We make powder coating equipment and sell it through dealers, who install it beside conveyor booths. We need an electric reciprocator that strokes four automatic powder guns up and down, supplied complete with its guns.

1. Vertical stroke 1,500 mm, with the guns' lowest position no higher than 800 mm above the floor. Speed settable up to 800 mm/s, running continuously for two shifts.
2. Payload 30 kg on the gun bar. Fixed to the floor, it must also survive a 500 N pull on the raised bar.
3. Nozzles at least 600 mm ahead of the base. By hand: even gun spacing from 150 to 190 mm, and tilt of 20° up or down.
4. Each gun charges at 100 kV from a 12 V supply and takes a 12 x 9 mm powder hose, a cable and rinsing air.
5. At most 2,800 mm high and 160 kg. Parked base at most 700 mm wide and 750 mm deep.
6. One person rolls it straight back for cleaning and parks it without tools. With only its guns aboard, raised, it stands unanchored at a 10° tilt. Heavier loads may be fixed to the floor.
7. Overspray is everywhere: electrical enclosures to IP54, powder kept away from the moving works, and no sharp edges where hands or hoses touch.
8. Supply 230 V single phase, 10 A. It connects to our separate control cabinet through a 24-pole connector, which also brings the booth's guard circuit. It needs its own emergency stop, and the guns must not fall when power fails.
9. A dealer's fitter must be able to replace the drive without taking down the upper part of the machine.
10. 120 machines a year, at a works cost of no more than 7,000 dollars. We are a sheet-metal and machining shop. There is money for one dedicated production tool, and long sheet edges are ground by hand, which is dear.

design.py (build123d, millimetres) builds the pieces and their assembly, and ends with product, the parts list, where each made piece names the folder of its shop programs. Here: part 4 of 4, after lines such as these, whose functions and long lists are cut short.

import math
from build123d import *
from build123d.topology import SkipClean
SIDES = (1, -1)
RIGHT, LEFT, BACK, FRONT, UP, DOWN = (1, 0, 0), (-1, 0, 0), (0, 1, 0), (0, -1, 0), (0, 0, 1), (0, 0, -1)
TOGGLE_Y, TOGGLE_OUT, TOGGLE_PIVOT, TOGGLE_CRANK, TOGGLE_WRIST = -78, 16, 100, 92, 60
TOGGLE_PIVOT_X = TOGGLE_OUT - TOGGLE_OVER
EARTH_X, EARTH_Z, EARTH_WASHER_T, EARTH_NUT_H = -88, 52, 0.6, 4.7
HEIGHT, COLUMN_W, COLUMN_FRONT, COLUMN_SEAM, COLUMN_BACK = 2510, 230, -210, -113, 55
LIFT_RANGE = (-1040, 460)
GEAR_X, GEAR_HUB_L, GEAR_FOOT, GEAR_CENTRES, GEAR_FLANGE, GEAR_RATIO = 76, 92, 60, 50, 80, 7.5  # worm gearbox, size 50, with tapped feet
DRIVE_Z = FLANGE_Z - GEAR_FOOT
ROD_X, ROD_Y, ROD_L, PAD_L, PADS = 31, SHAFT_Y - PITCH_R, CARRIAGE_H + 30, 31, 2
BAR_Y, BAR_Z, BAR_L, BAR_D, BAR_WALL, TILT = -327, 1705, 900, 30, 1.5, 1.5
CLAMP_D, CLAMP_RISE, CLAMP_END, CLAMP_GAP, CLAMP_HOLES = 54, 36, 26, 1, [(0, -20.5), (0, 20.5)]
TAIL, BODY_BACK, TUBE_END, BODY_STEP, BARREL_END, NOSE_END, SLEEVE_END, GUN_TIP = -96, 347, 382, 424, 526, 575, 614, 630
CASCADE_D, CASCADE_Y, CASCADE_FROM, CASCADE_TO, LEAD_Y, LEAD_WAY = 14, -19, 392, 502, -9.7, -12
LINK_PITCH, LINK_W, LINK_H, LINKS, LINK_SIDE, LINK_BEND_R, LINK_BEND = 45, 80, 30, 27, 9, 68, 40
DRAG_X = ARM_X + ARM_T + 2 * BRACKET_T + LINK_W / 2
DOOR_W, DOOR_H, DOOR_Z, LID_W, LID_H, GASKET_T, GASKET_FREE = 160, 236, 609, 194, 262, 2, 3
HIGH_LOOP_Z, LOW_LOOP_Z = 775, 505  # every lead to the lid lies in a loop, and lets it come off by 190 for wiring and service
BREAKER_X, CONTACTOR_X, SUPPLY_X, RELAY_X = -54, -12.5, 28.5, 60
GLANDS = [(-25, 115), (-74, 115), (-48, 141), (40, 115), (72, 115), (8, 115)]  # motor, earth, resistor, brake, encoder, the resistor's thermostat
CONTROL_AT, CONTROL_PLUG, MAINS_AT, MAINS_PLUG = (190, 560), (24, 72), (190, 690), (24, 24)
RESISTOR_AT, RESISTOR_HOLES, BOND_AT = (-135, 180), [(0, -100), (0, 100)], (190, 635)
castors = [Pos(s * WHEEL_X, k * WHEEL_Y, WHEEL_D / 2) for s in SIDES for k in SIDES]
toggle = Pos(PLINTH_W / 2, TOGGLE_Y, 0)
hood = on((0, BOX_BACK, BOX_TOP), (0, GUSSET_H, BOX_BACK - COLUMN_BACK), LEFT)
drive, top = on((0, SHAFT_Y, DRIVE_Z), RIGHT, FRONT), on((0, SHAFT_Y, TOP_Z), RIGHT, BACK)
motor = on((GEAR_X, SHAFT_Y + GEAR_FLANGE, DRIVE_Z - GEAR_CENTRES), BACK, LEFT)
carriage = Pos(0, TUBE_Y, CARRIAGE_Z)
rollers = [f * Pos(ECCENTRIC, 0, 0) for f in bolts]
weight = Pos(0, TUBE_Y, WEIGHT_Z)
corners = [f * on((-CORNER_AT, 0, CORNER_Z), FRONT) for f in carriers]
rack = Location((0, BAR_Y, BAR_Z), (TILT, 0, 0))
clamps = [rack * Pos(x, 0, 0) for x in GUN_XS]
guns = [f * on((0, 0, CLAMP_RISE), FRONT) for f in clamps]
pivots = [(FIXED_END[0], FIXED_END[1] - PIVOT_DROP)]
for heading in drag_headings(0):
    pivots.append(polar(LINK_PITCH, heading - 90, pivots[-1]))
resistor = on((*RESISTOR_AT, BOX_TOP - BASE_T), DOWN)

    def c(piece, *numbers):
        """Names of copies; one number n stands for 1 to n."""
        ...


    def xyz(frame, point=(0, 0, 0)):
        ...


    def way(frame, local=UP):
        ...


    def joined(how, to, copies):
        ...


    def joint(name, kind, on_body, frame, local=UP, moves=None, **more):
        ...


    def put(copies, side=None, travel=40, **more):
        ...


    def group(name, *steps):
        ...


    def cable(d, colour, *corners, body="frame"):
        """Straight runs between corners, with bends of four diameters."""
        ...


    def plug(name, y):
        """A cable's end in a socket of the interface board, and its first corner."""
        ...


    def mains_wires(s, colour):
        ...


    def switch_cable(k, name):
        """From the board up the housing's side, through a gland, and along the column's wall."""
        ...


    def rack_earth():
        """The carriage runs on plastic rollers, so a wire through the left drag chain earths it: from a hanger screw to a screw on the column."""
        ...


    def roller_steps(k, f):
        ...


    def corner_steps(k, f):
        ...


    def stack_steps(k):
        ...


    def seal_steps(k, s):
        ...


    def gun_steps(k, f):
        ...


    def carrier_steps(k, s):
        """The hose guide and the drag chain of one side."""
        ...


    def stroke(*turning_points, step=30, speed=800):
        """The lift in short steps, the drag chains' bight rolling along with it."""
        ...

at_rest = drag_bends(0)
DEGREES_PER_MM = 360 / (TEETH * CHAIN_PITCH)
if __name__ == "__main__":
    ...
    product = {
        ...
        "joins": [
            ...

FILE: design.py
            *[j for plate in c("Carriage plate", 2) for j in joined("weld", plate, c("Carriage angle", 4))], *joined("weld", "Yoke-1", c("Carriage angle", 3, 4)),
            *joined("weld", "Column body-1", ["Body cap-1", *c("Column lug", 2), *c("Switch bracket", 3)]),
            *joined("weld", "Front cover-1", ["Cover cap-1", "Cover cleat-1", *c("Seal carrier", 2)]), *[[f"Strip stud-{k + 1}", f"Seal carrier-{k // 9 + 1}", "press"] for k in range(18)],
            ["Housing side-1", "Housing-1", "weld"], *joined("weld", "Housing band-1", ["Housing-1", "Housing side-1"]),
            *[j for k in (1, 2) for j in (
                [f"Panel hook-{k}", f"Service panel-{k}", "weld"], [f"Chain bracket-{k}", f"Upper bracket-{k}", "weld"], [f"Chain hanger-{k}", f"Chain bracket-{k + 2}", "weld"],
                *joined("weld", f"Guide floor-{k}", [f"Upper bracket-{k}", *c("Guide cheek", 2 * k - 1, 2 * k)]), *joined("press", f"Guide floor-{k}", c("Guide nut", 2 * k - 1, 2 * k)),
                *joined("snap", f"Service panel-{k}", c("Slide latch", 2 * k - 1, 2 * k)))],
            *joined("press", "Column body-1", c("Bracket nut", 8) + c("Housing nut", 4)), *joined("press", "Housing band-1", c("Lid nut", 6)),
            *joined("press", "Housing side-1", c("Connector nut", 4)), *joined("press", "Mounting plate-1", c("Standoff", 4) + c("Plate nut", 4)),
            *joined("press", "Plinth-1", c("Toggle nut", 2)), *joined("press", "Drive box-1", c("Vent nut", 4) + c("Resistor nut", 2)), *joined("press", "Box back-1", c("Hatch nut", 4)),
            *joined("press", "Wheel rail-1", c("Castor nut", 4)), *joined("press", "Wheel rail-2", c("Castor nut", 5, 6, 7, 8)),
            *joined("press", "Head plate-1", c("Cover nut", 2) + c("Body nut", 2)),
            *[[f"Roller bearing outer-{k}", f"Roller-{(k + 1) // 2}", "press"] for k in range(1, 17)],
            *[j for k in range(1, 5) for j in ([f"Corner bearing outer-{k}", f"Corner roller-{k}", "press"], [f"Tail plug-{k}", f"Gun tube-{k}", "glue"], [f"Powder tube-{k}", f"Tail plug-{k}", "press"])],
            *[[f"Air tube-{k}", f"Tail plug-{k}", "glue"] for k in range(1, 5)], *[[f"Potting-{k}", f"Gun body-{k}", "glue"] for k in range(1, 5)],
            *joined("press", "Hood-1", c("Hood nut", 4)), *joined("press", "Housing-1", c("Plate spacer", 4)),
            ["Filter fan-1", "Housing lid-1", "snap"], ["Outlet filter-1", "Housing side-1", "snap"],
            ["Circlip-1", "Drive shaft-1", "snap"], *joined("snap", "DIN rail-1", ["Circuit breaker-1", "Contactor-1", "Power supply-1", "Safety relay-1"]),
            *joined("snap", "Drive box-1", c("Box grommet", 6)),
            *joined("glue", "Column body-1", c("Cable clip", 4)),
            ["Vent mat-1", "Vent plate-1", "glue"], ["Vent mat-2", "Vent plate-2", "glue"], ["Hatch mat-1", "Hatch-1", "glue"],
        ],
        "joints": [
            joint("lift", "slide", "frame", carriage, moves="carriage", range=LIFT_RANGE),
            joint("counterweight", "slide", "frame", weight, range=[-v for v in LIFT_RANGE[::-1]]),
            joint("drive shaft", "hinge", "frame", drive), joint("top shaft", "hinge", "frame", top), joint("rotor", "hinge", "frame", motor),
            joint("tilt", "hinge", "carriage", rack, RIGHT, "crossbar", range=[-90, 90], holds_by=["Clamp hub-1", "Crossbar-1"]),
            *[joint(f"spacing {k}", "slide", "crossbar", f, RIGHT, f"clamp {k}", range=r, holds_by=[f"Clamp saddle-{k}", "Crossbar-1"], comes_out=k in (1, 4))
              for k, (f, r) in enumerate(zip(clamps, ([-150, 125], [0, 161], [-161, 0], [-125, 150])), 1)],
            # the guns are slid 70 forward before their hoses go on: behind the inner two that leaves 87 for a bend of radius 60
            *[joint(f"reach {k}", "slide", f"clamp {k}", f, moves=f"gun {k}", range=[CLAMP_D / 2 - BODY_BACK if k in (1, 4) else -15, 70], holds_by=[f"Clamp saddle-{k}", f"Gun tube-{k}"], comes_out=True)
              for k, f in enumerate(guns, 1)],
            *[joint(f"roller {k}", "hinge", "carriage", f) for k, f in enumerate(rollers, 1)],
            *[joint(f"corner roller {k}", "hinge", "counterweight", f) for k, f in enumerate(corners, 1)],
            *[joint(f"wheel {k}", "hinge", "frame", f, RIGHT) for k, f in enumerate(castors, 1)],
            joint("floor lock", "hinge", "frame", toggle * Pos(TOGGLE_PIVOT_X, 0, TOGGLE_PIVOT), BACK, range=[0, 110], holds_by=["Toggle base-1", "Toggle lever-1"]),
            joint("lock link", "hinge", "floor lock", toggle * Pos(TOGGLE_OUT, 0, TOGGLE_CRANK), BACK),
            joint("lock plunger", "slide", "frame", toggle * Pos(TOGGLE_OUT, 0, TOGGLE_WRIST), range=[-0.1, 12]),
            *[joint(f"drag link {n * LINKS + k + 1}", "hinge", f"drag link {n * LINKS + k}" if k else "frame", Pos(s * DRAG_X, *pivots[k]), RIGHT, limp=True,
                    range=[round(-LINK_BEND - at_rest[k], 1), round(1 - at_rest[k], 1)]) for n, s in enumerate(SIDES) for k in range(LINKS)],
        ],
        "stops": [{"joint": "floor lock", "at": 0, "between": ["Toggle lever-1", "Toggle base-1"]}],
        "loops": [{"between": ["lock link", "lock plunger"], "at": xyz(toggle, (TOGGLE_OUT, 0, TOGGLE_WRIST)), "axis": BACK},
                  *[{"between": [f"drag link {n * LINKS}", "carriage"], "at": [s * DRAG_X, *pivots[-1]], "axis": RIGHT} for n, s in enumerate(SIDES, 1)]],
        "couples": [
            {"follows": "drive shaft", "drive": "lift", "ratio": -DEGREES_PER_MM, "between": ["Sprocket-1", "Chain anchor-2"], "belt": "Roller chain-1"},
            {"follows": "rotor", "drive": "drive shaft", "ratio": GEAR_RATIO, "between": ["Worm-1", "Worm wheel-1"], "unit": True},
            {"follows": "top shaft", "drive": "drive shaft", "between": ["Sprocket-2", "Sprocket-1"], "belt": "Roller chain-1"},
            {"follows": "counterweight", "drive": "lift", "ratio": -1, "between": ["Chain comb-1", "Chain anchor-1"], "belt": "Roller chain-1"},
            *[{"follows": f"roller {k}", "drive": "lift", "between": [f"Roller-{k}", "Guide tube-1"], "friction": True} for k in range(1, 9)],
        ],
        "bends": [[f"{side} slot seal-1", other] for k, side in enumerate(("Right", "Left"), 1) for other in (f"Seal plough-{k}", "Yoke-1")],
        "rolls": {"along": FRONT, "wheels": [[f"wheel {k}", f"Castor wheel-{k}"] for k in range(1, 5)]},
        # 5.1 N m x 7.5 x 0.85 on a pitch radius of 42.6 mm; the inverter gives 150% for a minute
        "drives": [{"joint": "lift", "by": ["Motor-1", "Motor rotor-1"], "rated": 760, "peak": 1140, "speed": 800, "brake": True}],
        "tools": [{"on": "Crossbar-1", "at": [0, BAR_Y, BAR_Z], "payload_kg": 30}],
        # With its four guns at the top it stands free to 11 degrees. With more than 8 kg added on the bar it is anchored by its two floor lugs:
        # with the whole 30 kg, a pull of 500 N at the raised bar puts 700 N on each.
        "carries": [{"on": ["Crossbar-1"], "newtons": 300}],
        # IP54 or better holds for every electric enclosure: housing, motor, brake, resistor and sensors. Drive box and column are vented guards.
        "spec": {"grams": 135000, "size": [BAR_L, None, HEIGHT], "volts": 230, "watts": 1100, "ip": 54},
        # 230 V, 10 A: inlet, isolator, breaker, then the power supply, and the contactor that feeds the inverter; wires of 1.5 mm2.
        # 3 x 230 V, 4.2 A (6.3 A peak): inverter to the motor (3.4 A, 5.1 A peak) by a screened 4 x 1 mm2 cable.
        # The resistor takes what braking returns, 90 W in the mean at most, and rises 70 K. It hangs under the drive box's roof, where no powder settles.
        # The filter fan blows 12 m3/h through the housing, which keeps its 55 W of loss to a rise of 10 K.
        # 24 V, 1.5 A: power supply to the interface board, which feeds the brake (0.85 A, switched by Q1 from the inverter's relay), the contactor's coil (0.15 A),
        #   the safety relay (0.1 A), the filter fan (0.1 A), the encoder (0.05 A) and the three proximity switches (0.04 A).
        #   Supply and brake plug in by JST VH (0.5 mm2); fan, encoder and limit switches by PH (0.14 mm2); the rest by XH. No two of the board's fourteen sockets are alike.
        # Each of the safety relay's two channels runs through the stop button, the booth's guard and K1, which drops at either limit switch or at the resistor's thermostat.
        #   The relay then takes the inverter's two STO inputs and the 24 V of contactor and brake away; 43 V clamps let the brake close within 60 ms in all.
        #   It stays off until the reset button at the controller's cabinet, outside the guard, is pressed with the contactor open. A key there frees the axis from a limit.
        #   From 800 mm/s with 30 kg, going down, the brake has 22 of 53 J when the buffers are met, and these are squeezed by 11.
        # Encoder, switches, READY, FAULT, guard, reset and the inverter's commands reach that cabinet by the control connector. The motor's fan turns with it.
        # 12 V, 1 A from each gun's own controller: gun socket to cascade, and 100 kV from its contact to the electrode. Gun cables and hoses are laid in the drag chains on site.
        # Only mains and earth are single wires: every other cable holds all the cores of its unit. Ring lugs and board plugs are undrawn
        "cables": [
            *mains_wires(1, "brown"), *mains_wires(-1, "blue"),
            cable(3, "green", (-91, 196, 686), (-72, 196, 686), (-72, 190, 660), (-87, 190, 637.5)),  # earth: inlet to the housing's stud
            cable(3, "green", (-86, 187.5, 635), (-86, 160, 635), (-86, 160, 600), (-63, 160, 600)),  # to the inverter
            cable(3, "green", (-83, 192.5, 635), (-83, 210, 635), (-83, 210, LOW_LOOP_Z), (-58, 223, LOW_LOOP_Z), (-58, 223, DOOR_Z), (-42.5, 223, DOOR_Z)),  # to the lid
            cable(4, "green", (-83, 190, 632.5), (-83, 190, 612), (-72, 150, 560), (*GLANDS[1], 520), (*GLANDS[1], 147), (EARTH_X, -150, 147), (EARTH_X, -209.5, 147)),  # to the base
            cable(8, "grey", (*GLANDS[0], 509), (*GLANDS[0], 256)),  # motor
            cable(6, "white", (*GLANDS[2], 509), (*GLANDS[2], 264), (RESISTOR_AT[0], GLANDS[2][1], 264), (RESISTOR_AT[0], GLANDS[2][1], 288)),  # braking resistor
            cable(4, "white", *plug("thermostat", 132), (GLANDS[5][0], 132, 512), (*GLANDS[5], 490), (*GLANDS[5], 292), (-30, RESISTOR_AT[1], 270), (*RESISTOR_AT, 270), xyz(resistor, (0, 0, 30))),
            cable(4, "red", *plug("supply", 100), (80, 120, 630), (80, 120, 745), (SUPPLY_X, 100, 745), (SUPPLY_X, 100, 721)),
            cable(5, "black", *plug("stop", 136), (36, 136, 655), (36, 136, HIGH_LOOP_Z), (25, 177, HIGH_LOOP_Z), (25, 177, 679), (25, 199.5, 679)),
            cable(5, "black", *plug("coil", 125), (4, 125, 622), (4, 125, 644)),
            cable(6, "grey", *plug("relay", 150), (RELAY_X, 150, 638.5)),
            cable(3, "black", *plug("fan", 100), (22, 140, 602), (22, 180, 602), (66, 180, 602), (66, 180, LOW_LOOP_Z), (34, 180, LOW_LOOP_Z), (34, 180, 580), (34, 197.5, 580)),
            cable(5, "black", *plug("brake", 105), (*GLANDS[3], 495), (*GLANDS[3], 300), (GEAR_X - 98, 190, 240), (GEAR_X - 98, 190, 200), (GEAR_X - 51, 190, 200)),  # clear of the motor's 230 V terminals
            cable(5, "grey", *plug("encoder", 105), (*GLANDS[4], 495), (*GLANDS[4], 294), (GEAR_X + 75, GLANDS[4][1], 294), (GEAR_X + 75, 72, DRIVE_Z), (GEAR_X + 75, -71, DRIVE_Z)),
            *[switch_cable(k, name) for k, name in enumerate(("lower", "home", "upper"))],
            cable(5, "grey", *plug("inverter", 150), (5, 150, 593)),
            cable(6, "grey", *plug("controller", CONTROL_AT[0]), (-89, CONTROL_AT[0], 538)),
            cable(5, "black", *plug("guard", CONTROL_AT[0]), (-89, CONTROL_AT[0], 566)),
            rack_earth(),
            *[cable(3, "black", *[xyz(f, (0, *q)) for q in ((LEAD_Y, TAIL + 6), (LEAD_Y, TUBE_END - 10), (LEAD_WAY - 1.2, CASCADE_FROM))], body=f"gun {k}") for k, f in enumerate(guns, 1)],
        ],
        # Each weldment is finished and coated before anything is screwed to it; here its pieces go together as the others do
        "order": [
            put("Drive box-1"), put(c("Vent nut", 2), path=[[-20, 0, 0], [0, 0, -190]]), put(c("Vent nut", 3, 4), path=[[20, 0, 0], [0, 0, -190]]),
            put(c("Resistor nut", 2), UP), put("Flange plate-1", DOWN, 230), put("Cross rib-1", DOWN, 230), put("Box front-1", FRONT),
            group("box back", put("Box back-1"), put(c("Hatch nut", 4), FRONT)), put("@box back", BACK), put(["Right gusset-1", "Left gusset-1"], UP),
            group("hood", put("Hood-1"), put(c("Hood nut", 4), way(hood, DOWN))), put("@hood", way(hood)),
            group("plinth", put("Plinth-1"), put(c("Toggle nut", 2), path=[[-20, 0, 0], [0, 0, -50]]), put(c("Floor lug", 2), BACK),
                  *[step for k in (1, 2) for step in (group(f"rail {k}", put(f"Wheel rail-{k}"), put(c("Castor nut", *range(4 * k - 3, 4 * k + 1)), UP)), put(f"@rail {k}", path=[[(2 * k - 3) * 10, 0, 0], [0, 0, -90]]))]),
            put("@plinth", DOWN),
            put(c("Castor fork", 4) + c("Castor wheel", 4), DOWN, 80), put(c("Castor screw", 8), DOWN, 80),
            put([f"Toggle {part}-1" for part in ("base", "lever", "grip", "link", "plunger", "foot")], RIGHT), put(c("Toggle screw", 2), RIGHT),
            put("Earth stud-1", BACK, 560), put("Earth washer-1", FRONT), put("Earth nut-1", FRONT), put("Earth terminal nut-1", FRONT), put(c("Box grommet", 6), UP, 250),
            put("Braking resistor-1", path=[[0, 0, -30], [0, 260, 0]]), put(c("Resistor screw", 2), DOWN, 320),
            group("drive", put(["Gearbox-1", "Worm wheel-1", "Worm-1", "Motor-1", "Motor rotor-1", "Brake-1", "Cowl-1"]),
                  group("output", put("Drive shaft-1"), put(["Gear key-1", "Sprocket key-1"], FRONT), put("Sprocket-1", LEFT), put("Sprocket set screw-1", way(drive, BACK))),
                  put("@output", LEFT, 220), put("Circlip-1", RIGHT, 50), put(["Encoder-1", "Encoder hub-1"], RIGHT, 50), put("Encoder screw-1", RIGHT, 60), put("Encoder set screw-1", BACK, 30)),
            put("@drive", path=[[0, 0, -23], [0, 500, 0]]), put(c("Gearbox screw", 4), UP),  # with the front cover off, all four are reached beside the mast
            group("mast", put("Guide foot-1"), put("Guide tube-1", UP), put("Foot rib-1", BACK, 50), put("Foot rib-2", FRONT, 50), put(c("Buffer post", 2), UP)),
            put("@mast", UP, 250), put(c("Foot screw", 4), UP), put(c("Buffer", 2), UP),
            group("carriage", put("Carriage plate-2"), put(c("Carriage angle", 4), UP), put("Carriage plate-1", UP), put("Yoke-1", FRONT, 70),
                  *[step for k, f in enumerate(rollers, 1) for step in roller_steps(k, f)]),
            put("@carriage", UP, 930),
            group("counterweight", put("Counterweight-1"), *[step for k, f in enumerate(corners, 1) for step in corner_steps(k, f)]),
            put("@counterweight", UP, 1640),  # carriage and counterweight hang on cords until the chain has them; the cords are undrawn
            group("head", put("Head plate-1"), put(c("Cover nut", 2), path=[[0, 20, 0], [0, 0, -30]]), put(c("Body nut", 2), path=[[0, -20, 0], [0, 0, -30]]),
                  put(c("Head lug", 2), DOWN, 60), put(c("Buffer post", 3, 4), DOWN, 60), put(c("Buffer", 3, 4), DOWN), put(c("Packer", 2), UP),
                  group("idler", put("Top shaft-1"), put("Sprocket key-2", BACK), put("Sprocket-2", LEFT, 90), put("Sprocket set screw-2", way(top, BACK)),
                        put(["Pillow block-1", "Pillow bearing-1"], RIGHT, 50), put(["Pillow block-2", "Pillow bearing-2"], LEFT, 50), put(c("Pillow set screw", 2), UP)),
                  put("@idler", UP), put(c("Pillow washer", 4), UP, 60), put(c("Pillow bolt", 4), UP, 100), put(c("Pillow nut", 4), DOWN, 80)),
            put("@head", UP, 90), put(c("Head screw", 2), RIGHT, 50), put(c("Head screw", 3, 4), LEFT, 50),
            group("tensioner", put("Chain anchor-1"), put(c("Tension rod", 2), UP, ROD_L), put("Chain anchor-2", DOWN, ROD_L / 2), *[step for k in range(4) for step in stack_steps(k)]),
            put("@tensioner", FRONT, 60), put("Roller chain-1", in_place="threaded"), put(c("Chain keeper", 2), FRONT), put(c("Keeper screw", 4), FRONT),
            put("Chain comb-1", path=[[0, -35, 0], [100, 0, 0]]), put("Comb screw-1", RIGHT, 60),
            group("column", put("Column body-1"), put("Body cap-1", UP), put(c("Column lug", 2), DOWN), put(c("Switch bracket", 3), path=[[-40, 0, 0], [0, -70, 0]]),
                  put(c("Bracket nut", 4), path=[[-30, 0, 0], [0, -170, 0]]), put(c("Bracket nut", 5, 6, 7, 8), path=[[30, 0, 0], [0, -170, 0]]), put(c("Housing nut", 4), FRONT, 180),
                  put(c("Cable clip", 4), path=[[-30, 0, 0], [0, -170, 0]]),
                  *[step for k in (1, 2, 3) for step in (group(f"switch {k}", put(f"Proximity switch-{k}"), put(f"Switch nut-{k}", BACK)),
                                                         put(f"@switch {k}", path=[[0, 30, 0], [-50, 0, 0], [0, -120, 0]]), put(f"Switch nut-{k + 3}", path=[[0, -12, 0], [-30, 0, 0], [0, -30, 0]]))]),
            put("@column", path=[[0, 0, 240], [0, 450, 0]]), put(c("Locating screw", 2), UP), put(c("Body screw", 2), BACK),
            *[put(c("Column screw", 2 - s, 3 - s), path=[[0, 0, 110], [-25 * s, 0, 0], [0, -200, 0]]) for s in SIDES],  # the column is still open at the front
            put("Switch flag-1", path=[[-8.5, 0, 0], [0, 0, -110], [0, -150, 0]]), put(c("Flag screw", 2), FRONT), put(c("Seal plough", 2), FRONT, 60), put(c("Plough screw", 4), FRONT),
            group("housing", put("Housing side-1"), put(c("Connector nut", 4), RIGHT), group("wall", put("Housing-1"), put(c("Plate spacer", 4), FRONT)), put("@wall", RIGHT),
                  group("band", put("Housing band-1"), put(c("Lid nut", 6), FRONT, 190)), put("@band", BACK, 190),
                  put("Stud seal-1", LEFT), put("Earth stud-2", LEFT), *[put(part, path=[[40, 0, 0], [0, 80, 0]]) for part in ("Earth washer-2", "Earth nut-2", "Earth lug nut-1")],
                  put(["Control gasket-1", "Inlet gasket-1"], LEFT), put(["Control connector-1", "Mains inlet-1"], LEFT), put(c("Connector screw", 4), LEFT),
                  put([*c("Gland seal", 5), "Motor gland seal-1"], DOWN), put([*c("Gland", 5), "Motor gland-1"], DOWN),
                  put([*c("Gland nut", 2), "Motor gland nut-1"], path=[[0, 0, 50], [30, 0, 0], [0, 150, 0]]), put(c("Gland nut", 3, 4, 5), path=[[0, 0, 50], [-30, 0, 0], [0, 150, 0]]),
                  *[put(c(part, 6, 7, 8), path=[[0, 12, 0], [-40, 0, -110], [0, 190, 0]]) for part in ("Gland seal", "Gland")], put(c("Gland nut", 6, 7, 8), FRONT),
                  put(["Outlet filter-1", "Outlet mat-1"], LEFT)),
            put("@housing", path=[[0, 7, 0], [0, 0, 40], [0, 300, 0]]), put(c("Housing seal", 4), BACK, 200), put(c("Housing screw", 4), BACK, 200),
            group("chassis", put("Mounting plate-1"), put(c("Standoff", 4) + c("Plate nut", 4), FRONT), put("DIN rail-1", BACK), put(c("Rail screw", 2), BACK), put("Interface board-1", BACK),
                  put(c("Board screw", 4), BACK), put("Inverter-1", BACK), put(c("Inverter screw", 2), BACK, 130), put(["Circuit breaker-1", "Contactor-1", "Power supply-1", "Safety relay-1"], BACK, 120)),
            put("@chassis", BACK, 190), put(c("Plate screw", 4), BACK, 200),
            put("Hood cover-1", path=[[5 * v for v in way(hood)], [0, 200, 0]]), put(c("Hood screw", 4), way(hood)),  # once the cables are drawn in and the glands are tight
            group("lid", put("Housing lid-1"), put(c("Button seal", 2), BACK), put(["Stop button-1", "Isolator switch-1"], BACK, 50), put(c("Button nut", 2), FRONT, 50),
                  put("Stud seal-2", BACK), put("Earth stud-3", BACK), put("Earth washer-3", FRONT), put("Earth nut-3", FRONT), put("Earth lug nut-2", FRONT),
                  put(["Filter fan-1", "Inlet mat-1"], BACK, 50)),
            put("Lid gasket-1", BACK), put("@lid", BACK, 60), put(c("Lid screw", 6), BACK),
            group("hatch", put("Hatch-1"), put("Hatch mat-1", FRONT)), put("@hatch", BACK), put(c("Hatch screw", 4), BACK),
            group("vent 1", put("Vent plate-1"), put("Vent mat-1", LEFT)), put("@vent 1", RIGHT), put(c("Vent screw", 2), RIGHT), group("vent 2", put("Vent plate-2"), put("Vent mat-2", RIGHT)), put("@vent 2", LEFT), put(c("Vent screw", 3, 4), LEFT),
            group("cover", put("Front cover-1"), put("Cover cap-1", UP), put("Cover cleat-1", DOWN), *[step for k, s in enumerate(SIDES, 1) for step in seal_steps(k, s)],
                  *[step for k in (1, 2) for step in (group(f"panel {k}", put(f"Service panel-{k}"), put(f"Panel hook-{k}", BACK)), put(f"@panel {k}", path=[[0, 0, 10], [0, -30, 0]]))],
                  put(c("Slide latch", 4), BACK, 110)),  # the latches snap into their panel first, and it goes in and out with their bolts drawn back
            put("@cover", path=[[0, 0, 8], [0, -220, 0]]), put(c("Cover washer", 2), FRONT), put(c("Cover screw", 2), FRONT),
            put(c("Arm", 2), FRONT, 100), put(c("Arm screw", 6), BACK, 190), put("Crossbar-1", RIGHT, 620),
            put("Clamp hub-1", RIGHT, 310), put("Clamp hub-2", LEFT, 310), put("Pinch screw-1", DOWN, 80), put("Pinch screw-2", UP, 80),
            put(c("Hub screw", 3) + c("Shoulder screw", 3), RIGHT), put(c("Hub screw", 4, 5, 6) + c("Shoulder screw", 4, 5, 6), LEFT),
            *[step for k, s in enumerate(SIDES, 1) for step in carrier_steps(k, s)],
            *[step for k, f in enumerate(guns, 1) for step in gun_steps(k, f)],
        ],
        "show": [{"move": {"floor lock": 110}, "seconds": 0.3}, {"move": {"roll": 150}, "seconds": 0.6}, {"move": {"floor lock": 0}, "seconds": 0.3},
                 {"move": {"tilt": 10, **{f"reach {k}": 70 for k in range(1, 5)}, "spacing 1": -60, "spacing 4": 60}, "seconds": 0.5}, {"move": {"tilt": 0}, "seconds": 0.3},
                 *stroke(0, LIFT_RANGE[1], LIFT_RANGE[0], 0)],
    }
